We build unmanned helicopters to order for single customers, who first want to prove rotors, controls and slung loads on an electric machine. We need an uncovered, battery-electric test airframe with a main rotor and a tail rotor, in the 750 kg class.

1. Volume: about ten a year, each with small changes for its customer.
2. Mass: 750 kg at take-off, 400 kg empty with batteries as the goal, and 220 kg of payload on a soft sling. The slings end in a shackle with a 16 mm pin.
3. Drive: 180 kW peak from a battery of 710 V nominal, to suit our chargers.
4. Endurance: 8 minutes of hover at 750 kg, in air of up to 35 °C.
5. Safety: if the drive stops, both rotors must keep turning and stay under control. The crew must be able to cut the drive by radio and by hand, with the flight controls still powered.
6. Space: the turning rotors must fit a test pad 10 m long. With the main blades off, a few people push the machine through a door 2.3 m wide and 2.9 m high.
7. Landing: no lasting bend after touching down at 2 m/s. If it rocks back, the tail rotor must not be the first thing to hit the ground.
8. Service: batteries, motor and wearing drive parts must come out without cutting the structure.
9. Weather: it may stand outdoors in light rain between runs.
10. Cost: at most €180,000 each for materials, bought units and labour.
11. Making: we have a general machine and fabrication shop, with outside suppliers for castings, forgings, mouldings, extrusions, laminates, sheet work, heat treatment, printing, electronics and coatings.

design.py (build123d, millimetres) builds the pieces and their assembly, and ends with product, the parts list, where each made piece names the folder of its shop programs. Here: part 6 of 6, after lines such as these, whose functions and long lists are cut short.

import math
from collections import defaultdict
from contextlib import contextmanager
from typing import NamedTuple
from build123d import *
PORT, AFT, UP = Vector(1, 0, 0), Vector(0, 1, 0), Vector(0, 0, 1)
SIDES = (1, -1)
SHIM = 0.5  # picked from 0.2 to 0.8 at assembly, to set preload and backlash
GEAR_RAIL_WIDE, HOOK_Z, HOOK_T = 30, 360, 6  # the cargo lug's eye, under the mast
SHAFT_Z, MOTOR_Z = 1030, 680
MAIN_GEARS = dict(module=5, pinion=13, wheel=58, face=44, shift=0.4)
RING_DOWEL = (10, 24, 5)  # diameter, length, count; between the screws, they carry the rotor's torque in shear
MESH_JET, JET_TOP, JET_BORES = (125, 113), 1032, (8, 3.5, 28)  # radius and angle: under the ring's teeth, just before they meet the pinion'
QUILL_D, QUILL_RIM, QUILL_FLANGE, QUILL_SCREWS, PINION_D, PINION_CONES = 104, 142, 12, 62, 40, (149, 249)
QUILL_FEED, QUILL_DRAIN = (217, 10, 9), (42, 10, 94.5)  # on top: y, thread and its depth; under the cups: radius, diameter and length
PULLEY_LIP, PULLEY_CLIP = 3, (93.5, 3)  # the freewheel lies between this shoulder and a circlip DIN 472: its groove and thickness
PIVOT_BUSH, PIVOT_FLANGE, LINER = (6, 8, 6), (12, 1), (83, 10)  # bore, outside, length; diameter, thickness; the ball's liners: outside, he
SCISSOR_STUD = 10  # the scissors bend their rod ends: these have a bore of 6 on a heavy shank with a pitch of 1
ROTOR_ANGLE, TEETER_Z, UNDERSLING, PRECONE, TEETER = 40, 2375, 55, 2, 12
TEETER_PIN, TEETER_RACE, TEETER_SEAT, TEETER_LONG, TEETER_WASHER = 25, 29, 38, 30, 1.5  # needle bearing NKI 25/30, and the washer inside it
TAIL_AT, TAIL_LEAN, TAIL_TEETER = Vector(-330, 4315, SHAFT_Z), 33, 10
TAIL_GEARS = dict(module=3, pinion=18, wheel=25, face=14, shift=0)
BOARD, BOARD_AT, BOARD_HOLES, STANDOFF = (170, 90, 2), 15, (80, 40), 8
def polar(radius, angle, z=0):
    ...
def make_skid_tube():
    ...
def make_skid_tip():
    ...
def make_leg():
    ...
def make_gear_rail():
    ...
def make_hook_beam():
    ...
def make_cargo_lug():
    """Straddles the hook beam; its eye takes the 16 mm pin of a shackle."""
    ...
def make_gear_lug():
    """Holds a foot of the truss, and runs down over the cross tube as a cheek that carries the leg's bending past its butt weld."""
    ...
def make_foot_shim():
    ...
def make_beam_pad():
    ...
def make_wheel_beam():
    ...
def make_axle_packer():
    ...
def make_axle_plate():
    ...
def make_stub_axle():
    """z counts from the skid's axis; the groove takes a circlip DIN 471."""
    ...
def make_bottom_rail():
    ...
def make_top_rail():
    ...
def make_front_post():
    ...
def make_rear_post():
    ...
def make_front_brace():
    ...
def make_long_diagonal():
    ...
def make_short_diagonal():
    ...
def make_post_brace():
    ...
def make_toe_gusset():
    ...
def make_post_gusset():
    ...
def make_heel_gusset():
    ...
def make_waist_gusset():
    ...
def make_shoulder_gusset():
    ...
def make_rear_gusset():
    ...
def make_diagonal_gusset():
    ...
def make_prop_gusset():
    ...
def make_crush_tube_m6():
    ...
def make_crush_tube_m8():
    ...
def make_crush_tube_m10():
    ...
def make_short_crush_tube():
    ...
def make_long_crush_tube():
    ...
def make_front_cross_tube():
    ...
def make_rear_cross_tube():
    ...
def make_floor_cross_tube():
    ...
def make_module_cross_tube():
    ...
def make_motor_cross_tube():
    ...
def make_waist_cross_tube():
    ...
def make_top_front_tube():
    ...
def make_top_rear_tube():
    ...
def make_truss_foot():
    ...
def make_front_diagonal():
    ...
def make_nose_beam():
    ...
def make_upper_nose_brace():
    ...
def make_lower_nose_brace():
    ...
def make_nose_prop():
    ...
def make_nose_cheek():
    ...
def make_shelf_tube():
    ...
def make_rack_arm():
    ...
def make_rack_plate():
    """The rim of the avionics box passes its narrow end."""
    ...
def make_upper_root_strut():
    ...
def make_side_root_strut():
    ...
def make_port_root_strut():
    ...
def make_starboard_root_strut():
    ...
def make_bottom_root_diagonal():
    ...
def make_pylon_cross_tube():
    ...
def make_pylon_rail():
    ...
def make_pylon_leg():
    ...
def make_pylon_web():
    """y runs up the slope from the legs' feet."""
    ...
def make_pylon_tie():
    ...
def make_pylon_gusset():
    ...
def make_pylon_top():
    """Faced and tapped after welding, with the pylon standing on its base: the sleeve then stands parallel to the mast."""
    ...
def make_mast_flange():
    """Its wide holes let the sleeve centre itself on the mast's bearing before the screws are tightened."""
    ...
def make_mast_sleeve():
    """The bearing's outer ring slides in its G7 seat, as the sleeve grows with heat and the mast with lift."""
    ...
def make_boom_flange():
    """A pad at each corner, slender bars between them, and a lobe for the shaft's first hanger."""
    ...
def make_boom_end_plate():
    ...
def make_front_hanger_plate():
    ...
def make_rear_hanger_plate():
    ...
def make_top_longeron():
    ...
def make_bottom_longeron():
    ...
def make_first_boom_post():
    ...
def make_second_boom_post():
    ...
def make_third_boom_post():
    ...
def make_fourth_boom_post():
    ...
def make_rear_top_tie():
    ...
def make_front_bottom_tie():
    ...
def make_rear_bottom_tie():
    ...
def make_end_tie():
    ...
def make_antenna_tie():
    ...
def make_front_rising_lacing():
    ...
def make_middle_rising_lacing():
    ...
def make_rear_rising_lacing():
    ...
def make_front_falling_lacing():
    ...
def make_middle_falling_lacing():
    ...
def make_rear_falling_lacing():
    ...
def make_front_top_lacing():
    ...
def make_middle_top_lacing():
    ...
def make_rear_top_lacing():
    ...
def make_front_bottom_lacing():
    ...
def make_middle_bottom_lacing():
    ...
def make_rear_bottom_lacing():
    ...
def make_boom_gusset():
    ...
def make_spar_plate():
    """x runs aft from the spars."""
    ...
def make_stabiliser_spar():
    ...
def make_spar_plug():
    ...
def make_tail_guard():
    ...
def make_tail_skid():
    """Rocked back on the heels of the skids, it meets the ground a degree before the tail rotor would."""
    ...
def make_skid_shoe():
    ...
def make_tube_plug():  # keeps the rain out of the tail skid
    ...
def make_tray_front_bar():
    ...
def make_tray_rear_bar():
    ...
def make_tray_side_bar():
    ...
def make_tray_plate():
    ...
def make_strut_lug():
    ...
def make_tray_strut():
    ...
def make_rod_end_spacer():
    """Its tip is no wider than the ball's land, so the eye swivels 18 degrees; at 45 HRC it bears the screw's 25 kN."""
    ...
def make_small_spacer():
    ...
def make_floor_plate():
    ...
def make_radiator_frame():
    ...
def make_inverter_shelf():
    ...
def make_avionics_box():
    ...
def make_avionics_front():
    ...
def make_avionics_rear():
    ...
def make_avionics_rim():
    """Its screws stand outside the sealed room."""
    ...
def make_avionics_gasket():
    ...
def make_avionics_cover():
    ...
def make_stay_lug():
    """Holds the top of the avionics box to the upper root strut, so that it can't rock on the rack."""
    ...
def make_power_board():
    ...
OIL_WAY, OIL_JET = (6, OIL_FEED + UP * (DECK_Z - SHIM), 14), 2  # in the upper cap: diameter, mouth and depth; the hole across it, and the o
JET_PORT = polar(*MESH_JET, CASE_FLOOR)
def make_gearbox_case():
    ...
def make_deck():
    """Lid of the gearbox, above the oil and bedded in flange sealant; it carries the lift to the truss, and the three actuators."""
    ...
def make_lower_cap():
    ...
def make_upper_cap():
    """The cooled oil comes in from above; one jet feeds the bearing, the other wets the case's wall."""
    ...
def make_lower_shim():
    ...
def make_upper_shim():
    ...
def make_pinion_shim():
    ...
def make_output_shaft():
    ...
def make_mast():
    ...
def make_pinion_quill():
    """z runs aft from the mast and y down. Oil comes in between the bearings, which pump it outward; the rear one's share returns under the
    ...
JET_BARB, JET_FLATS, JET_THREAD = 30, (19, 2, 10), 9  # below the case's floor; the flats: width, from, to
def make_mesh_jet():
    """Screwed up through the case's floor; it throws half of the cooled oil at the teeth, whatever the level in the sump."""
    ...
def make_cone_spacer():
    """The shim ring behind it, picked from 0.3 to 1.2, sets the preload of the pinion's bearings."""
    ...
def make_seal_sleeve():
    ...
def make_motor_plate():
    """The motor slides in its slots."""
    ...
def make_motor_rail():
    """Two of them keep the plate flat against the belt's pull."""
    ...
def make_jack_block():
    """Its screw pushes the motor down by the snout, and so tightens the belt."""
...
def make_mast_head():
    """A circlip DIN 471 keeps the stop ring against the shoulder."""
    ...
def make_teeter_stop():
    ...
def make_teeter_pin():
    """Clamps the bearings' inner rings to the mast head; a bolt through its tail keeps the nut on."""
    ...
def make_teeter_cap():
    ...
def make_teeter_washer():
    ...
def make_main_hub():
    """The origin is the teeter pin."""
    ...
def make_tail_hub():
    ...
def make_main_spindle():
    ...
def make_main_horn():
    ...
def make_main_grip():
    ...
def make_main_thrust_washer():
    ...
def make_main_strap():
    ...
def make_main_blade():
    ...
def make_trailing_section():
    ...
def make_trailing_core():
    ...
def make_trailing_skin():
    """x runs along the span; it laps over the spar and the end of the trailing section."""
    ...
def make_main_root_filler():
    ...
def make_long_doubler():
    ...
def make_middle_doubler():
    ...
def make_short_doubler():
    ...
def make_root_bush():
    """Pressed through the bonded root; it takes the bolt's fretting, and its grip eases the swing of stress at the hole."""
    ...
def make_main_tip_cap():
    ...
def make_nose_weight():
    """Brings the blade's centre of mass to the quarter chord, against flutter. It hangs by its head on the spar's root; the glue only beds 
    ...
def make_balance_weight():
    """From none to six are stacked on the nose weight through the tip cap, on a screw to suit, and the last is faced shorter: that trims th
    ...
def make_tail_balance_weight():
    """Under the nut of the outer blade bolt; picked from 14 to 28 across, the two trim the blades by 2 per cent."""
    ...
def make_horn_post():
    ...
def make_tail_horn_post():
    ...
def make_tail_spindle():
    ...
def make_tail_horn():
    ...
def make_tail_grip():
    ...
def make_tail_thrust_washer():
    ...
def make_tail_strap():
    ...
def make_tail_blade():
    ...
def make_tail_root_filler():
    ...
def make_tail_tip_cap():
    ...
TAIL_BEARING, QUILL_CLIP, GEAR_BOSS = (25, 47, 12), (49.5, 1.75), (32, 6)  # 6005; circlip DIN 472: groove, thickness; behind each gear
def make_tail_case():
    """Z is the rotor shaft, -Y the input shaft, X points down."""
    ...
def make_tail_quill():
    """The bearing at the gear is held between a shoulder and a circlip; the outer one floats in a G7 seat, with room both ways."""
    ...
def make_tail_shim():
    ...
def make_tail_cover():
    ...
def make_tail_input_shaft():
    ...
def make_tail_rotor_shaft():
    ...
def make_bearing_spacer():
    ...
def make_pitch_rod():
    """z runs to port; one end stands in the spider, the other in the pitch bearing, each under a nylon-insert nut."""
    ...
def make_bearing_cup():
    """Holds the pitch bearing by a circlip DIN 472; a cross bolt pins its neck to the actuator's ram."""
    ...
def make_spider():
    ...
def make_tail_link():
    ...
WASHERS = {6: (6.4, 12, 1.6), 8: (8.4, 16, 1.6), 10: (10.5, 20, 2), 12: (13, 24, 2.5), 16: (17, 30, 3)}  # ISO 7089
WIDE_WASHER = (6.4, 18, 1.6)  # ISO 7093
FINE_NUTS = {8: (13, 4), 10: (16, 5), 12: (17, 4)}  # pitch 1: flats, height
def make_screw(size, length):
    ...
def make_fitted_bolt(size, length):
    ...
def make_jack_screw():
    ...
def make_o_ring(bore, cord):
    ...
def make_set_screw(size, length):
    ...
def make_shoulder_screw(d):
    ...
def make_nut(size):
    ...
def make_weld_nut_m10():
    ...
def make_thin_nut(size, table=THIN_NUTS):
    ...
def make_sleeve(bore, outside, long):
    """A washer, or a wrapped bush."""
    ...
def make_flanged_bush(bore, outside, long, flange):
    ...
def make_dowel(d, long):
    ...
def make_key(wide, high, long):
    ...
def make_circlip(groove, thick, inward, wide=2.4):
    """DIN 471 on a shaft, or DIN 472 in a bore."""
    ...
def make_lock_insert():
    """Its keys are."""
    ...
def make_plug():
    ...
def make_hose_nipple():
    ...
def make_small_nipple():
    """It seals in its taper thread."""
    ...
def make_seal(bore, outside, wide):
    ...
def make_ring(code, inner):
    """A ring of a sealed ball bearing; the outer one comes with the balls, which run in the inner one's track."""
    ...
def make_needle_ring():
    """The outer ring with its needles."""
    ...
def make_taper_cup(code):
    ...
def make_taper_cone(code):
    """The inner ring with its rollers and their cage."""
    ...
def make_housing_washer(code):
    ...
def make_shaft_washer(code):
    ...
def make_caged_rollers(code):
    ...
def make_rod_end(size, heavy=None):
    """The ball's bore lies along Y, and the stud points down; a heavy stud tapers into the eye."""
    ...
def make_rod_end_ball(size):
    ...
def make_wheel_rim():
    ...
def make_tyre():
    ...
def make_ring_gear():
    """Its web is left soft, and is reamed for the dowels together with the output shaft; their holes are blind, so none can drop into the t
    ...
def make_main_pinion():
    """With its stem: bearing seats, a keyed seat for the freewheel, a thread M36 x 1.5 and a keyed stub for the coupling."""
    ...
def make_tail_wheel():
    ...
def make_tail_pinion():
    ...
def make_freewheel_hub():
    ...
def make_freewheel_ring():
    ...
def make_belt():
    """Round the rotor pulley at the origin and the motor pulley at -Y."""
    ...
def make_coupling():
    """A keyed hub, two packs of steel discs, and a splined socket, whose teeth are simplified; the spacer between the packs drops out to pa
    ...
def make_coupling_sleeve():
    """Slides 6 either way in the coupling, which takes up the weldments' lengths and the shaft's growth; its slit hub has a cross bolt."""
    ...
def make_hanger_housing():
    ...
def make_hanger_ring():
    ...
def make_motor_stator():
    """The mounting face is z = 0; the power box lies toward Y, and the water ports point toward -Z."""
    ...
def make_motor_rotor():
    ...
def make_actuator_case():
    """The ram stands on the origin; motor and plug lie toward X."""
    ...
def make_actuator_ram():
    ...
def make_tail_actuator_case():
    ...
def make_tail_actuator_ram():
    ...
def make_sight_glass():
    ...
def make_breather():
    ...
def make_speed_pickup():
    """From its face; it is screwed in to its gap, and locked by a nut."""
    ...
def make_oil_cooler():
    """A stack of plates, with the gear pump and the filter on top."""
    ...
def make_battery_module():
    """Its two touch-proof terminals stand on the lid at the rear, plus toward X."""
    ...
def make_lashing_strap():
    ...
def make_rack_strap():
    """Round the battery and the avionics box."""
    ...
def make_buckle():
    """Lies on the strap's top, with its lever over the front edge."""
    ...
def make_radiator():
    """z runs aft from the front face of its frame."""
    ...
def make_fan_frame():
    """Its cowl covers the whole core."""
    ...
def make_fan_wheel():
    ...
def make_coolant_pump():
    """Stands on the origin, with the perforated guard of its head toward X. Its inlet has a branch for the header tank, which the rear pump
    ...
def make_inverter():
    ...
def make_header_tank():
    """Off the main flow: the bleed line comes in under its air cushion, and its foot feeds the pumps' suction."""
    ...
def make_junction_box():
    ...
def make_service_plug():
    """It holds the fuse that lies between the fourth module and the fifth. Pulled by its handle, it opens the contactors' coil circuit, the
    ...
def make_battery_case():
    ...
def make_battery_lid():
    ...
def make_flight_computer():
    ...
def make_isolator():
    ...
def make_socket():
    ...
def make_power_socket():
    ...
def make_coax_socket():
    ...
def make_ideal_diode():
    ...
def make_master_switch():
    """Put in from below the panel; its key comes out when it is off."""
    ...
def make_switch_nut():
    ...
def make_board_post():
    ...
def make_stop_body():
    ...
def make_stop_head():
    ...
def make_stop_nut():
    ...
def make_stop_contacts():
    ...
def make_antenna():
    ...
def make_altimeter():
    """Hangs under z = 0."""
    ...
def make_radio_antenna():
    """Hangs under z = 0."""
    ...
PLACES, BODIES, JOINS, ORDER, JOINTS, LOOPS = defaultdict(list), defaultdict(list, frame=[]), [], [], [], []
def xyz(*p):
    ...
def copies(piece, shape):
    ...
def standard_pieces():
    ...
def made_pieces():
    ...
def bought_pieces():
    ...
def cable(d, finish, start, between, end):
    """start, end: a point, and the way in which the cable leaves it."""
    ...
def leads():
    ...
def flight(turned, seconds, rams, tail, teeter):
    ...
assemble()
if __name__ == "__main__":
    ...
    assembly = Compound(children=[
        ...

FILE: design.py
        *copies("Gear rail", make_gear_rail()),  # Gear rail
        *copies("Leg", make_leg()),  # Leg
        *copies("Skid tube", make_skid_tube()),  # Skid tube
        *copies("Skid tip", make_skid_tip()),  # Skid tip
        *copies("Beam pad", make_beam_pad()),  # Beam pad
        *copies("Gear lug", make_gear_lug()),  # Gear lug
        *copies("Hook beam", make_hook_beam()),  # Hook beam
        *copies("Cargo lug", make_cargo_lug()),  # Cargo lug
        *copies("Foot shim", make_foot_shim()),  # Foot shim
        *copies("Wheel beam", make_wheel_beam()),  # Wheel beam
        *copies("Axle packer", make_axle_packer()),  # Axle packer
        *copies("Axle plate", make_axle_plate()),  # Axle plate
        *copies("Stub axle", make_stub_axle()),  # Stub axle
        *copies("Bottom rail", make_bottom_rail()),  # Bottom rail
        *copies("Front post", make_front_post()),  # Front post
        *copies("Rear post", make_rear_post()),  # Rear post
        *copies("Long diagonal", make_long_diagonal()),  # Long diagonal
        *copies("Top rail", make_top_rail()),  # Top rail
        *copies("Front brace", make_front_brace()),  # Front brace
        *copies("Short diagonal", make_short_diagonal()),  # Short diagonal
        *copies("Post brace", make_post_brace()),  # Post brace
        *copies("Toe gusset", make_toe_gusset()),  # Toe gusset
        *copies("Post gusset", make_post_gusset()),  # Post gusset
        *copies("Heel gusset", make_heel_gusset()),  # Heel gusset
        *copies("Waist gusset", make_waist_gusset()),  # Waist gusset
        *copies("Shoulder gusset", make_shoulder_gusset()),  # Shoulder gusset
        *copies("Rear gusset", make_rear_gusset()),  # Rear gusset
        *copies("Diagonal gusset", make_diagonal_gusset()),  # Diagonal gusset
        *copies("Front cross tube", make_front_cross_tube()),  # Front cross tube
        *copies("Crush tube M6", make_crush_tube_m6()),  # Crush tube M6
        *copies("Rear cross tube", make_rear_cross_tube()),  # Rear cross tube
        *copies("Floor cross tube", make_floor_cross_tube()),  # Floor cross tube
        *copies("Module cross tube", make_module_cross_tube()),  # Module cross tube
        *copies("Motor cross tube", make_motor_cross_tube()),  # Motor cross tube
        *copies("Crush tube M8", make_crush_tube_m8()),  # Crush tube M8
        *copies("Waist cross tube", make_waist_cross_tube()),  # Waist cross tube
        *copies("Top front tube", make_top_front_tube()),  # Top front tube
        *copies("Crush tube M10", make_crush_tube_m10()),  # Crush tube M10
        *copies("Top rear tube", make_top_rear_tube()),  # Top rear tube
        *copies("Truss foot", make_truss_foot()),  # Truss foot
        *copies("Long crush tube", make_long_crush_tube()),  # Long crush tube
        *copies("Front diagonal", make_front_diagonal()),  # Front diagonal
        *copies("Nose prop", make_nose_prop()),  # Nose prop
        *copies("Prop gusset", make_prop_gusset()),  # Prop gusset
        *copies("Upper nose brace", make_upper_nose_brace()),  # Upper nose brace
        *copies("Lower nose brace", make_lower_nose_brace()),  # Lower nose brace
        *copies("Nose beam", make_nose_beam()),  # Nose beam
        *copies("Nose cheek", make_nose_cheek()),  # Nose cheek
        *copies("Shelf tube", make_shelf_tube()),  # Shelf tube
        *copies("Short crush tube", make_short_crush_tube()),  # Short crush tube
        *copies("Upper root strut", make_upper_root_strut()),  # Upper root strut
        *copies("Side root strut", make_side_root_strut()),  # Side root strut
        *copies("Port root strut", make_port_root_strut()),  # Port root strut
        *copies("Starboard root strut", make_starboard_root_strut()),  # Starboard root strut
        *copies("Bottom root diagonal", make_bottom_root_diagonal()),  # Bottom root diagonal
        *copies("Boom flange", make_boom_flange()),  # Boom flange
        *copies("Rack arm", make_rack_arm()),  # Rack arm
        *copies("Rack plate", make_rack_plate()),  # Rack plate
        *copies("Stay lug", make_stay_lug()),  # Stay lug
        *copies("Floor plate", make_floor_plate()),  # Floor plate
        *copies("Output shaft", make_output_shaft()),  # Output shaft
        *copies("Mast", make_mast()),  # Mast
        *copies("Lower cap", make_lower_cap()),  # Lower cap
        *copies("Lower shim", make_lower_shim()),  # Lower shim
        *copies("Upper cap", make_upper_cap()),  # Upper cap
        *copies("Upper shim", make_upper_shim()),  # Upper shim
        *copies("Deck", make_deck()),  # Deck
        *copies("Gearbox case", make_gearbox_case()),  # Gearbox case
        *copies("Cone spacer", make_cone_spacer()),  # Cone spacer
        *copies("Pinion quill", make_pinion_quill()),  # Pinion quill
        *copies("Mesh jet", make_mesh_jet()),  # Mesh jet
        *copies("Pinion shim", make_pinion_shim()),  # Pinion shim
        *copies("Seal sleeve", make_seal_sleeve()),  # Seal sleeve
        *copies("Motor plate", make_motor_plate()),  # Motor plate
        *copies("Motor rail", make_motor_rail()),  # Motor rail
        *copies("Jack block", make_jack_block()),  # Jack block
        *copies("Motor pulley", make_motor_pulley()),  # Motor pulley
        *copies("Pulley washer", make_pulley_washer()),  # Pulley washer
        *copies("Rotor pulley", make_rotor_pulley()),  # Rotor pulley
        *copies("Pylon cross tube", make_pylon_cross_tube()),  # Pylon cross tube
        *copies("Pylon rail", make_pylon_rail()),  # Pylon rail
        *copies("Pylon leg", make_pylon_leg()),  # Pylon leg
        *copies("Pylon top", make_pylon_top()),  # Pylon top
        *copies("Pylon web", make_pylon_web()),  # Pylon web
        *copies("Pylon tie", make_pylon_tie()),  # Pylon tie
        *copies("Pylon gusset", make_pylon_gusset()),  # Pylon gusset
        *copies("Mast flange", make_mast_flange()),  # Mast flange
        *copies("Mast sleeve", make_mast_sleeve()),  # Mast sleeve
        *copies("Stay collar", make_stay_collar()),  # Stay collar
        *copies("Push rod", make_push_rod()),  # Push rod
        *copies("Fixed ring", make_fixed_ring()),  # Fixed ring
        *copies("Swash ball", make_swash_ball()),  # Swash ball
        *copies("Ball liner", make_ball_liner()),  # Ball liner
        *copies("Ball retainer", make_ball_retainer()),  # Ball retainer
        *copies("Turning ring", make_turning_ring()),  # Turning ring
        *copies("Bearing keeper", make_bearing_keeper()),  # Bearing keeper
        *copies("Rod end spacer", make_rod_end_spacer()),  # Rod end spacer
        *copies("Scissor link", make_scissor_link()),  # Scissor link
        *copies("Driver collar", make_driver_collar()),  # Driver collar
        *copies("Top longeron", make_top_longeron()),  # Top longeron
        *copies("Bottom longeron", make_bottom_longeron()),  # Bottom longeron
        *copies("Boom end plate", make_boom_end_plate()),  # Boom end plate
        *copies("First boom post", make_first_boom_post()),  # First boom post
        *copies("Second boom post", make_second_boom_post()),  # Second boom post
        *copies("Third boom post", make_third_boom_post()),  # Third boom post
        *copies("Fourth boom post", make_fourth_boom_post()),  # Fourth boom post
        *copies("Antenna tie", make_antenna_tie()),  # Antenna tie
        *copies("Rear top tie", make_rear_top_tie()),  # Rear top tie
        *copies("Front bottom tie", make_front_bottom_tie()),  # Front bottom tie
        *copies("Rear bottom tie", make_rear_bottom_tie()),  # Rear bottom tie
        *copies("End tie", make_end_tie()),  # End tie
        *copies("Front top lacing", make_front_top_lacing()),  # Front top lacing
        *copies("Front bottom lacing", make_front_bottom_lacing()),  # Front bottom lacing
        *copies("Front hanger plate", make_front_hanger_plate()),  # Front hanger plate
        *copies("Rear hanger plate", make_rear_hanger_plate()),  # Rear hanger plate
        *copies("Front falling lacing", make_front_falling_lacing()),  # Front falling lacing
        *copies("Front rising lacing", make_front_rising_lacing()),  # Front rising lacing
        *copies("Middle top lacing", make_middle_top_lacing()),  # Middle top lacing
        *copies("Middle bottom lacing", make_middle_bottom_lacing()),  # Middle bottom lacing
        *copies("Middle falling lacing", make_middle_falling_lacing()),  # Middle falling lacing
        *copies("Middle rising lacing", make_middle_rising_lacing()),  # Middle rising lacing
        *copies("Rear top lacing", make_rear_top_lacing()),  # Rear top lacing
        *copies("Rear bottom lacing", make_rear_bottom_lacing()),  # Rear bottom lacing
        *copies("Rear falling lacing", make_rear_falling_lacing()),  # Rear falling lacing
        *copies("Rear rising lacing", make_rear_rising_lacing()),  # Rear rising lacing
        *copies("Boom gusset", make_boom_gusset()),  # Boom gusset
        *copies("Spar plate", make_spar_plate()),  # Spar plate
        *copies("Stabiliser spar", make_stabiliser_spar()),  # Stabiliser spar
        *copies("Spar plug", make_spar_plug()),  # Spar plug
        *copies("Tail guard", make_tail_guard()),  # Tail guard
        *copies("Tail skid", make_tail_skid()),  # Tail skid
        *copies("Skid shoe", make_skid_shoe()),  # Skid shoe
        *copies("Tube plug", make_tube_plug()),  # Tube plug
        *copies("Tail drive shaft", make_tail_drive_shaft()),  # Tail drive shaft
        *copies("Tail quill", make_tail_quill()),  # Tail quill
        *copies("Tail shim", make_tail_shim()),  # Tail shim
        *copies("Bearing spacer", make_bearing_spacer()),  # Bearing spacer
        *copies("Tail input shaft", make_tail_input_shaft()),  # Tail input shaft
        *copies("Tail rotor shaft", make_tail_rotor_shaft()),  # Tail rotor shaft
        *copies("Pitch rod", make_pitch_rod()),  # Pitch rod
        *copies("Bearing cup", make_bearing_cup()),  # Bearing cup
        *copies("Tail case", make_tail_case()),  # Tail case
        *copies("Tail cover", make_tail_cover()),  # Tail cover
        *copies("Tray rear bar", make_tray_rear_bar()),  # Tray rear bar
        *copies("Tray side bar", make_tray_side_bar()),  # Tray side bar
        *copies("Tray front bar", make_tray_front_bar()),  # Tray front bar
        *copies("Tray plate", make_tray_plate()),  # Tray plate
        *copies("Strut lug", make_strut_lug()),  # Strut lug
        *copies("Radiator frame", make_radiator_frame()),  # Radiator frame
        *copies("Tray strut", make_tray_strut()),  # Tray strut
        *copies("Inverter shelf", make_inverter_shelf()),  # Inverter shelf
        *copies("Avionics box", make_avionics_box()),  # Avionics box
        *copies("Avionics front", make_avionics_front()),  # Avionics front
        *copies("Avionics rear", make_avionics_rear()),  # Avionics rear
        *copies("Avionics rim", make_avionics_rim()),  # Avionics rim
        *copies("Avionics gasket", make_avionics_gasket()),  # Avionics gasket
        *copies("Power board", make_power_board()),  # Power board
        *copies("Avionics cover", make_avionics_cover()),  # Avionics cover
        *copies("Mast head", make_mast_head()),  # Mast head
        *copies("Teeter stop", make_teeter_stop()),  # Teeter stop
        *copies("Main hub", make_main_hub()),  # Main hub
        *copies("Main horn", make_main_horn()),  # Main horn
        *copies("Main spindle", make_main_spindle()),  # Main spindle
        *copies("Main thrust washer", make_main_thrust_washer()),  # Main thrust washer
        *copies("Main grip", make_main_grip()),  # Main grip
        *copies("Teeter pin", make_teeter_pin()),  # Teeter pin
        *copies("Teeter washer", make_teeter_washer()),  # Teeter washer
        *copies("Teeter cap", make_teeter_cap()),  # Teeter cap
        *copies("Horn post", make_horn_post()),  # Horn post
        *copies("Pitch link", make_pitch_link()),  # Pitch link
        *copies("Main strap", make_main_strap()),  # Main strap
        *copies("Main blade", make_main_blade()),  # Main blade
        *copies("Main root filler", make_main_root_filler()),  # Main root filler
        *copies("Long doubler", make_long_doubler()),  # Long doubler
        *copies("Middle doubler", make_middle_doubler()),  # Middle doubler
        *copies("Short doubler", make_short_doubler()),  # Short doubler
        *copies("Root bush", make_root_bush()),  # Root bush
        *copies("Nose weight", make_nose_weight()),  # Nose weight
        *copies("Trailing section", make_trailing_section()),  # Trailing section
        *copies("Trailing core", make_trailing_core()),  # Trailing core
        *copies("Trailing skin", make_trailing_skin()),  # Trailing skin
        *copies("Balance weight", make_balance_weight()),  # Balance weight
        *copies("Main tip cap", make_main_tip_cap()),  # Main tip cap
        *copies("Tail hub", make_tail_hub()),  # Tail hub
        *copies("Tail horn", make_tail_horn()),  # Tail horn
        *copies("Tail spindle", make_tail_spindle()),  # Tail spindle
        *copies("Tail thrust washer", make_tail_thrust_washer()),  # Tail thrust washer
        *copies("Tail grip", make_tail_grip()),  # Tail grip
        *copies("Spider", make_spider()),  # Spider
        *copies("Tail link", make_tail_link()),  # Tail link
        *copies("Tail horn post", make_tail_horn_post()),  # Tail horn post
        *copies("Small spacer", make_small_spacer()),  # Small spacer
        *copies("Tail strap", make_tail_strap()),  # Tail strap
        *copies("Tail blade", make_tail_blade()),  # Tail blade
        *copies("Tail root filler", make_tail_root_filler()),  # Tail root filler
        *copies("Tail tip cap", make_tail_tip_cap()),  # Tail tip cap
        *copies("Tail balance weight", make_tail_balance_weight()),  # Tail balance weight
        *copies("Tyre", make_tyre()),  # Tyre
        *copies("Wheel rim", make_wheel_rim()),  # Wheel rim
        *copies("Altimeter", make_altimeter()),  # Altimeter
        *copies("Ring gear", make_ring_gear()),  # Ring gear
        *copies("Breather", make_breather()),  # Breather
        *copies("Speed pickup", make_speed_pickup()),  # Speed pickup
        *copies("Sight glass", make_sight_glass()),  # Sight glass
        *copies("Main pinion", make_main_pinion()),  # Main pinion
        *copies("Motor stator", make_motor_stator()),  # Motor stator
        *copies("Motor rotor", make_motor_rotor()),  # Motor rotor
        *copies("Jack screw", make_jack_screw()),  # Jack screw
        *copies("Freewheel ring", make_freewheel_ring()),  # Freewheel ring
        *copies("Freewheel hub", make_freewheel_hub()),  # Freewheel hub
        *copies("Belt", make_belt()),  # Belt
        *copies("Coupling", make_coupling()),  # Coupling

        *copies("Coupling sleeve", make_coupling_sleeve()),  # Coupling sleeve
        *copies("Actuator case", make_actuator_case()),  # Actuator case
        *copies("Actuator ram", make_actuator_ram()),  # Actuator ram
        *copies("Hanger housing", make_hanger_housing()),  # Hanger housing
        *copies("Hanger ring", make_hanger_ring()),  # Hanger ring
        *copies("Tail wheel", make_tail_wheel()),  # Tail wheel
        *copies("Tail pinion", make_tail_pinion()),  # Tail pinion
        *copies("Tail actuator case", make_tail_actuator_case()),  # Tail actuator case
        *copies("Tail actuator ram", make_tail_actuator_ram()),  # Tail actuator ram
        *copies("Coolant pump", make_coolant_pump()),  # Coolant pump
        *copies("Oil cooler", make_oil_cooler()),  # Oil cooler
        *copies("Hose nipple", make_hose_nipple()),  # Hose nipple
        *copies("Small nipple", make_small_nipple()),  # Small nipple
        *copies("Battery module", make_battery_module()),  # Battery module
        *copies("Junction box", make_junction_box()),  # Junction box
        *copies("Service plug", make_service_plug()),  # Service plug
        *copies("Lashing strap", make_lashing_strap()),  # Lashing strap
        *copies("Rack strap", make_rack_strap()),  # Rack strap
        *copies("Buckle", make_buckle()),  # Buckle
        *copies("Radiator", make_radiator()),  # Radiator
        *copies("Fan frame", make_fan_frame()),  # Fan frame
        *copies("Fan wheel", make_fan_wheel()),  # Fan wheel
        *copies("Inverter", make_inverter()),  # Inverter
        *copies("Header tank", make_header_tank()),  # Header tank
        *copies("Battery case", make_battery_case()),  # Battery case
        *copies("Battery lid", make_battery_lid()),  # Battery lid
        *copies("Board post", make_board_post()),  # Board post
        *copies("Power socket", make_power_socket()),  # Power socket
        *copies("Socket", make_socket()),  # Socket
        *copies("Coax socket", make_coax_socket()),  # Coax socket
        *copies("Master switch", make_master_switch()),  # Master switch
        *copies("Switch nut", make_switch_nut()),  # Switch nut
        *copies("Ideal diode", make_ideal_diode()),  # Ideal diode
        *copies("Stop body", make_stop_body()),  # Stop body
        *copies("Stop head", make_stop_head()),  # Stop head
        *copies("Stop nut", make_stop_nut()),  # Stop nut
        *copies("Stop contacts", make_stop_contacts()),  # Stop contacts
        *copies("Flight computer", make_flight_computer()),  # Flight computer
        *copies("Isolator", make_isolator()),  # Isolator
        *copies("Antenna", make_antenna()),  # Antenna
        *copies("Radio antenna", make_radio_antenna()),  # Radio antenna
        *copies("Bearing 30-8 inner ring", make_ring("30-8", inner=True)),  # Bearing 30-8 inner ring
        *copies("Bearing 30-8 outer ring", make_ring("30-8", inner=False)),  # Bearing 30-8 outer ring
        *copies("Bearing 6005 inner ring", make_ring("6005", inner=True)),  # Bearing 6005 inner ring
        *copies("Bearing 6005 outer ring", make_ring("6005", inner=False)),  # Bearing 6005 outer ring
        *copies("Bearing 61910 inner ring", make_ring("61910", inner=True)),  # Bearing 61910 inner ring
        *copies("Bearing 61910 outer ring", make_ring("61910", inner=False)),  # Bearing 61910 outer ring
        *copies("Bearing 61820 inner ring", make_ring("61820", inner=True)),  # Bearing 61820 inner ring
        *copies("Bearing 61820 outer ring", make_ring("61820", inner=False)),  # Bearing 61820 outer ring
        *copies("Bush 10x12x10", make_sleeve(10, 12, 10)),  # Bush 10x12x10
        *copies("Bush 15x17x15", make_sleeve(15, 17, 15)),  # Bush 15x17x15
        *copies("Bush 20x23x15", make_sleeve(20, 23, 15)),  # Bush 20x23x15
        *copies("Bush 50x55x20", make_sleeve(50, 55, 20)),  # Bush 50x55x20
        *copies("Bush 60x65x20", make_sleeve(60, 65, 20)),  # Bush 60x65x20
        *copies("Bush 6x8x6", make_sleeve(*PIVOT_BUSH)),  # Bush 6x8x6
        *copies("Caged rollers 81204", make_caged_rollers("81204")),  # Caged rollers 81204
        *copies("Caged rollers 81112", make_caged_rollers("81112")),  # Caged rollers 81112
        *copies("Circlip 20", make_circlip(19, 1.2, inward=False)),  # Circlip 20
        *copies("Circlip 22", make_circlip(23, 1, inward=True)),  # Circlip 22
        *copies("Circlip 47", make_circlip(*QUILL_CLIP, inward=True, wide=4.4)),  # Circlip 47
        *copies("Circlip 62", make_circlip(59, 2, inward=False, wide=5)),  # Circlip 62
        *copies("Circlip 90", make_circlip(*PULLEY_CLIP, inward=True, wide=7.5)),  # Circlip 90
        *copies("Cone 30208", make_taper_cone("30208")),  # Cone 30208
        *copies("Cone 30210", make_taper_cone("30210")),  # Cone 30210
        *copies("Cone 30214", make_taper_cone("30214")),  # Cone 30214
        *copies("Cone 33208", make_taper_cone("33208")),  # Cone 33208
        *copies("Cup 30208", make_taper_cup("30208")),  # Cup 30208
        *copies("Cup 30210", make_taper_cup("30210")),  # Cup 30210
        *copies("Cup 30214", make_taper_cup("30214")),  # Cup 30214
        *copies("Cup 33208", make_taper_cup("33208")),  # Cup 33208
        *copies("Dowel 6x100", make_dowel(6, 100)),  # Dowel 6x100
        *copies("Dowel 8x20", make_dowel(8, 20)),  # Dowel 8x20
        *copies("Dowel 10x24", make_dowel(*RING_DOWEL[:2])),  # Dowel 10x24
        *copies("Fitted bolt M8x35", make_fitted_bolt(8, 35)),  # Fitted bolt M8x35
        *copies("Fitted bolt M8x40", make_fitted_bolt(8, 40)),  # Fitted bolt M8x40
        *copies("Fitted bolt M8x55", make_fitted_bolt(8, 55)),  # Fitted bolt M8x55
        *copies("Fitted bolt M12x70", make_fitted_bolt(12, 70)),  # Fitted bolt M12x70
        *copies("Fitted bolt M12x85", make_fitted_bolt(12, 85)),  # Fitted bolt M12x85
        *copies("Fitted bolt M12x105", make_fitted_bolt(12, 105)),  # Fitted bolt M12x105
        *copies("Fitted bolt M16x115", make_fitted_bolt(16, 115)),  # Fitted bolt M16x115
        *copies("Flanged bush 10x12x9", make_flanged_bush(10, 12, 9, 18)),  # Flanged bush 10x12x9
        *copies("Flanged bush 6x8x7", make_flanged_bush(*PIVOT_BUSH[:2], PIVOT_BUSH[2] + PIVOT_FLANGE[1], PIVOT_FLANGE[0])),  # Flanged bush 6x8x7
        *copies("Housing washer 81204", make_housing_washer("81204")),  # Housing washer 81204
        *copies("Housing washer 81112", make_housing_washer("81112")),  # Housing washer 81112
        *copies("Key 6x6x16", make_key(6, 6, 16)),  # Key 6x6x16
        *copies("Key 8x7x25", make_key(8, 7, 25)),  # Key 8x7x25
        *copies("Key 12x8x80", make_key(12, 8, 80)),  # Key 12x8x80
        *copies("Lock insert M8", make_lock_insert()),  # Lock insert M8
        *copies("Needle bearing inner ring", make_sleeve(TEETER_PIN, TEETER_RACE, TEETER_LONG)),  # Needle bearing inner ring
        *copies("Needle bearing outer ring", make_needle_ring()),  # Needle bearing outer ring
        *copies("Nut M5", make_nut(5)),  # Nut M5
        *copies("Nut M6", make_nut(6)),  # Nut M6
        *copies("Nut M8", make_nut(8)),  # Nut M8
        *copies("Nut M10", make_nut(10)),  # Nut M10
        *copies("Nut M12", make_nut(12)),  # Nut M12
        *copies("Nut M16", make_nut(16)),  # Nut M16
        *copies("O-ring 99x3", make_o_ring(99, 3)),  # O-ring 99x3
        *copies("Plug M16", make_plug()),  # Plug M16
        *copies("Rod end M6", make_rod_end(6)),  # Rod end M6
        *copies("Rod end M8", make_rod_end(8)),  # Rod end M8
        *copies("Rod end M8x1", make_rod_end(8)),  # Rod end M8x1
        *copies("Rod end M10x1", make_rod_end(6, SCISSOR_STUD)),  # Rod end M10x1
        *copies("Rod end ball M6", make_rod_end_ball(6)),  # Rod end ball M6
        *copies("Rod end ball M8", make_rod_end_ball(8)),  # Rod end ball M8
        *copies("Rod end ball M8x1", make_rod_end_ball(8)),  # Rod end ball M8x1
        *copies("Rod end ball M10x1", make_rod_end_ball(6)),  # Rod end ball M10x1
        *copies("Screw M3x6", make_screw(3, 6)),  # Screw M3x6
        *copies("Screw M4x6", make_screw(4, 6)),  # Screw M4x6
        *copies("Screw M4x8", make_screw(4, 8)),  # Screw M4x8
        *copies("Screw M4x10", make_screw(4, 10)),  # Screw M4x10
        *copies("Screw M4x20", make_screw(4, 20)),  # Screw M4x20
        *copies("Screw M5x10", make_screw(5, 10)),  # Screw M5x10
        *copies("Screw M5x16", make_screw(5, 16)),  # Screw M5x16
        *copies("Screw M5x20", make_screw(5, 20)),  # Screw M5x20
        *copies("Screw M5x25", make_screw(5, 25)),  # Screw M5x25
        *copies("Screw M5x35", make_screw(5, 35)),  # Screw M5x35
        *copies("Screw M6x12", make_screw(6, 12)),  # Screw M6x12
        *copies("Screw M6x16", make_screw(6, 16)),  # Screw M6x16
        *copies("Screw M6x20", make_screw(6, 20)),  # Screw M6x20
        *copies("Screw M6x25", make_screw(6, 25)),  # Screw M6x25
        *copies("Screw M6x35", make_screw(6, 35)),  # Screw M6x35
        *copies("Screw M6x40", make_screw(6, 40)),  # Screw M6x40
        *copies("Screw M6x45", make_screw(6, 45)),  # Screw M6x45
        *copies("Screw M6x70", make_screw(6, 70)),  # Screw M6x70
        *copies("Screw M6x80", make_screw(6, 80)),  # Screw M6x80
        *copies("Screw M8x12", make_screw(8, 12)),  # Screw M8x12
        *copies("Screw M8x20", make_screw(8, 20)),  # Screw M8x20
        *copies("Screw M8x25", make_screw(8, 25)),  # Screw M8x25
        *copies("Screw M8x30", make_screw(8, 30)),  # Screw M8x30
        *copies("Screw M8x35", make_screw(8, 35)),  # Screw M8x35
        *copies("Screw M8x40", make_screw(8, 40)),  # Screw M8x40
        *copies("Screw M8x50", make_screw(8, 50)),  # Screw M8x50
        *copies("Screw M8x60", make_screw(8, 60)),  # Screw M8x60
        *copies("Screw M8x65", make_screw(8, 65)),  # Screw M8x65
        *copies("Screw M8x120", make_screw(8, 120)),  # Screw M8x120
        *copies("Screw M10x25", make_screw(10, 25)),  # Screw M10x25
        *copies("Screw M10x30", make_screw(10, 30)),  # Screw M10x30
        *copies("Screw M10x40", make_screw(10, 40)),  # Screw M10x40
        *copies("Screw M10x70", make_screw(10, 70)),  # Screw M10x70
        *copies("Screw M10x75", make_screw(10, 75)),  # Screw M10x75
        *copies("Screw M12x30", make_screw(12, 30)),  # Screw M12x30
        *copies("Seal 32x47x7", make_seal(32, 47, 7)),  # Seal 32x47x7
        *copies("Seal 50x80x8", make_seal(50, 80, 8)),  # Seal 50x80x8
        *copies("Seal 70x90x10", make_seal(70, 90, 10)),  # Seal 70x90x10
        *copies("Set screw M6x6", make_set_screw(6, 6)),  # Set screw M6x6
        *copies("Shaft washer 81204", make_shaft_washer("81204")),  # Shaft washer 81204
        *copies("Shaft washer 81112", make_shaft_washer("81112")),  # Shaft washer 81112
        *copies("Shim ring", make_sleeve(PINION_D + 0.1, 50, SHIM)),  # Shim ring
        *copies("Shoulder screw 6x40", make_shoulder_screw(6)),  # Shoulder screw 6x40
        *copies("Shoulder screw 10x10", make_shoulder_screw(10)),  # Shoulder screw 10x10
        *copies("Standoff M3x8", make_sleeve(3, 4.2, STANDOFF)),  # Standoff M3x8
        *copies("Thin nut M6", make_thin_nut(6)),  # Thin nut M6
        *copies("Thin nut M8", make_thin_nut(8)),  # Thin nut M8
        *copies("Thin nut M8x1", make_thin_nut(8, FINE_NUTS)),  # Thin nut M8x1
        *copies("Thin nut M10x1", make_thin_nut(10, FINE_NUTS)),  # Thin nut M10x1
        *copies("Thin nut M12", make_thin_nut(12)),  # Thin nut M12
        *copies("Thin nut M12x1", make_thin_nut(12, FINE_NUTS)),  # Thin nut M12x1
        *copies("Thin nut M16", make_thin_nut(16)),  # Thin nut M16
        *copies("Thin nut M20", make_thin_nut(20)),  # Thin nut M20
        *copies("Thin nut M36", make_thin_nut(36)),  # Thin nut M36
        *copies("Washer M6", make_sleeve(*WASHERS[6])),  # Washer M6
        *copies("Washer M8", make_sleeve(*WASHERS[8])),  # Washer M8
        *copies("Washer M10", make_sleeve(*WASHERS[10])),  # Washer M10
        *copies("Washer M12", make_sleeve(*WASHERS[12])),  # Washer M12
        *copies("Washer M16", make_sleeve(*WASHERS[16])),  # Washer M16
        *copies("Weld nut M10", make_weld_nut_m10()),  # Weld nut M10
        *copies("Wide washer M6", make_sleeve(*WIDE_WASHER)),  # Wide washer M6
    ])

    product = {
        "name": "Unmanned helicopter, electric test airframe",
        "yearly": 10,
        "pieces": made_pieces() | standard_pieces() | bought_pieces(),
        "bodies": dict(BODIES),
        "joins": JOINS,  # bushes, seals and large bearing rings are drawn at the size of their seats, without the oversize that they are sold with
        "joints": JOINTS,
        "loops": LOOPS,
        "stops": [{"joint": "teeter", "at": side * TEETER, "between": ["Main hub-1", "Teeter stop-1"]} for side in SIDES]
        + [{"joint": "tail teeter", "at": side * TAIL_TEETER, "between": ["Tail hub-1", "Tail rotor shaft-1"]} for side in SIDES],
        "couples": [
            {"follows": "input shaft", "drive": "main rotor", "ratio": MAIN_GEARS["wheel"] / MAIN_GEARS["pinion"], "between": ["Main pinion-1", "Ring gear-1"]},
            {"follows": "motor", "drive": "input shaft", "between": ["Motor pulley-1", "Rotor pulley-1"], "belt": "Belt-1"},
            {"follows": "tail rotor", "drive": "input shaft", "ratio": TAIL_GEARS["wheel"] / TAIL_GEARS["pinion"], "between": ["Tail pinion-1", "Tail wheel-1"]},
        ],
        "drives": [
            {"joint": "main rotor", "by": ["Motor stator-1", "Motor rotor-1"], "rated": 2100, "peak": 3200, "speed": 3000},  # 8.9 to 1, less the losses; the tail rotor takes its share of this
            *[{"joint": f"ram {k}", "by": [f"Actuator case-{k}", f"Actuator ram-{k}"], "rated": 2000, "peak": 3000, "speed": 75, "brake": True} for k in (1, 2, 3)],
            {"joint": "tail ram", "by": ["Tail actuator case-1", "Tail actuator ram-1"], "rated": 1500, "peak": 2000, "speed": 30, "brake": True},
            {"joint": "fan", "by": ["Fan frame-1", "Fan wheel-1"], "rated": 1.05, "peak": 1.4, "speed": 32400},
        ],
        "tools": [{"on": "Cargo lug-1", "at": xyz(0, 0, HOOK_Z), "payload_kg": 220}],
        "carries": [{"on": ["Cargo lug-1"], "newtons": 2158}],
        "balances": True,
        # 710 V, 260 A peak: four modules, the service plug with its fuse of 315 A, four more modules; junction box (charge socket, two contactors), inverter, three phases to the motor; its resolver reports to the inverter.
        # 28 V, 70 A: converter in the junction box. The fan takes 25 A from a fused outlet there; the rest goes by the black trunk and an ideal diode to the power board,
        # which the 26 V battery buffers through the master switch and a 40 A fuse.
        # One fused output each for the three swashplate actuators (8 A), the tail actuator (4 A), the coolant pumps (8 A), the fan's control and the oil pump (4 A) and the altimeter;
        # all have their drivers inside and take commands by CAN. If the converter drops out, pumps and fan are shed.
        # 12 V, 2 A: from the power board for the flight computer, which reads the speed pickup and the altimeter; one coaxial lead each goes to the satellite antenna and the command radio's whip.
        # The trunk also carries the contactors' coil circuit, and CAN to the junction box and the inverter. The modules' sense leads end in the junction box.
        # Stop button and arming relay lie in series in the coil circuit: each cuts the motor and leaves the flight controls powered. The relay closes only when armed by radio,
        # and opens on the kill command or the button. Motor, inverter and junction box each have an earth lead to the frame.
        # Coolant: radiator, inverter, motor, oil cooler, both pumps, radiator; the 8 kW of a hover leave it 31 K over the air.
        # Gearbox oil, 8 l/min: sump, oil pump, filter, cooler; then half to the mesh, a third to the upper bearing and a sixth between the pinion's bearings.
        "cables": [cable(*lead) for lead in leads()],
        "order": ORDER,
        "show": [
            flight(90, 1, rams=(0, 0, 0), tail=0, teeter=0),
            flight(450, 2, rams=(34, 34, 34), tail=17, teeter=0),
            flight(810, 2, rams=(20, 13, 27), tail=8, teeter=5),
            flight(1080, 1.5, rams=(0, 0, 0), tail=-6, teeter=0),
        ],
        "spec": {
            "grams": 400000, "volts": 710, "watts": 180000,
            "flows": [
                {"of": "oil", "bar": 1, "in": xyz(JET_PORT - UP * (JET_BARB - 2)), "out": xyz(polar(*MESH_JET, JET_TOP - 2)), "bore": JET_BORES[1]},
                {"of": "oil", "bar": 1, "in": xyz(0, QUILL_FEED[0], SHAFT_Z + QUILL_D / 2 + 24), "out": xyz(0, QUILL_FEED[0], SHAFT_Z + QUILL_D / 2 - 15), "bore": OIL_JET},
            ],
        },
    }
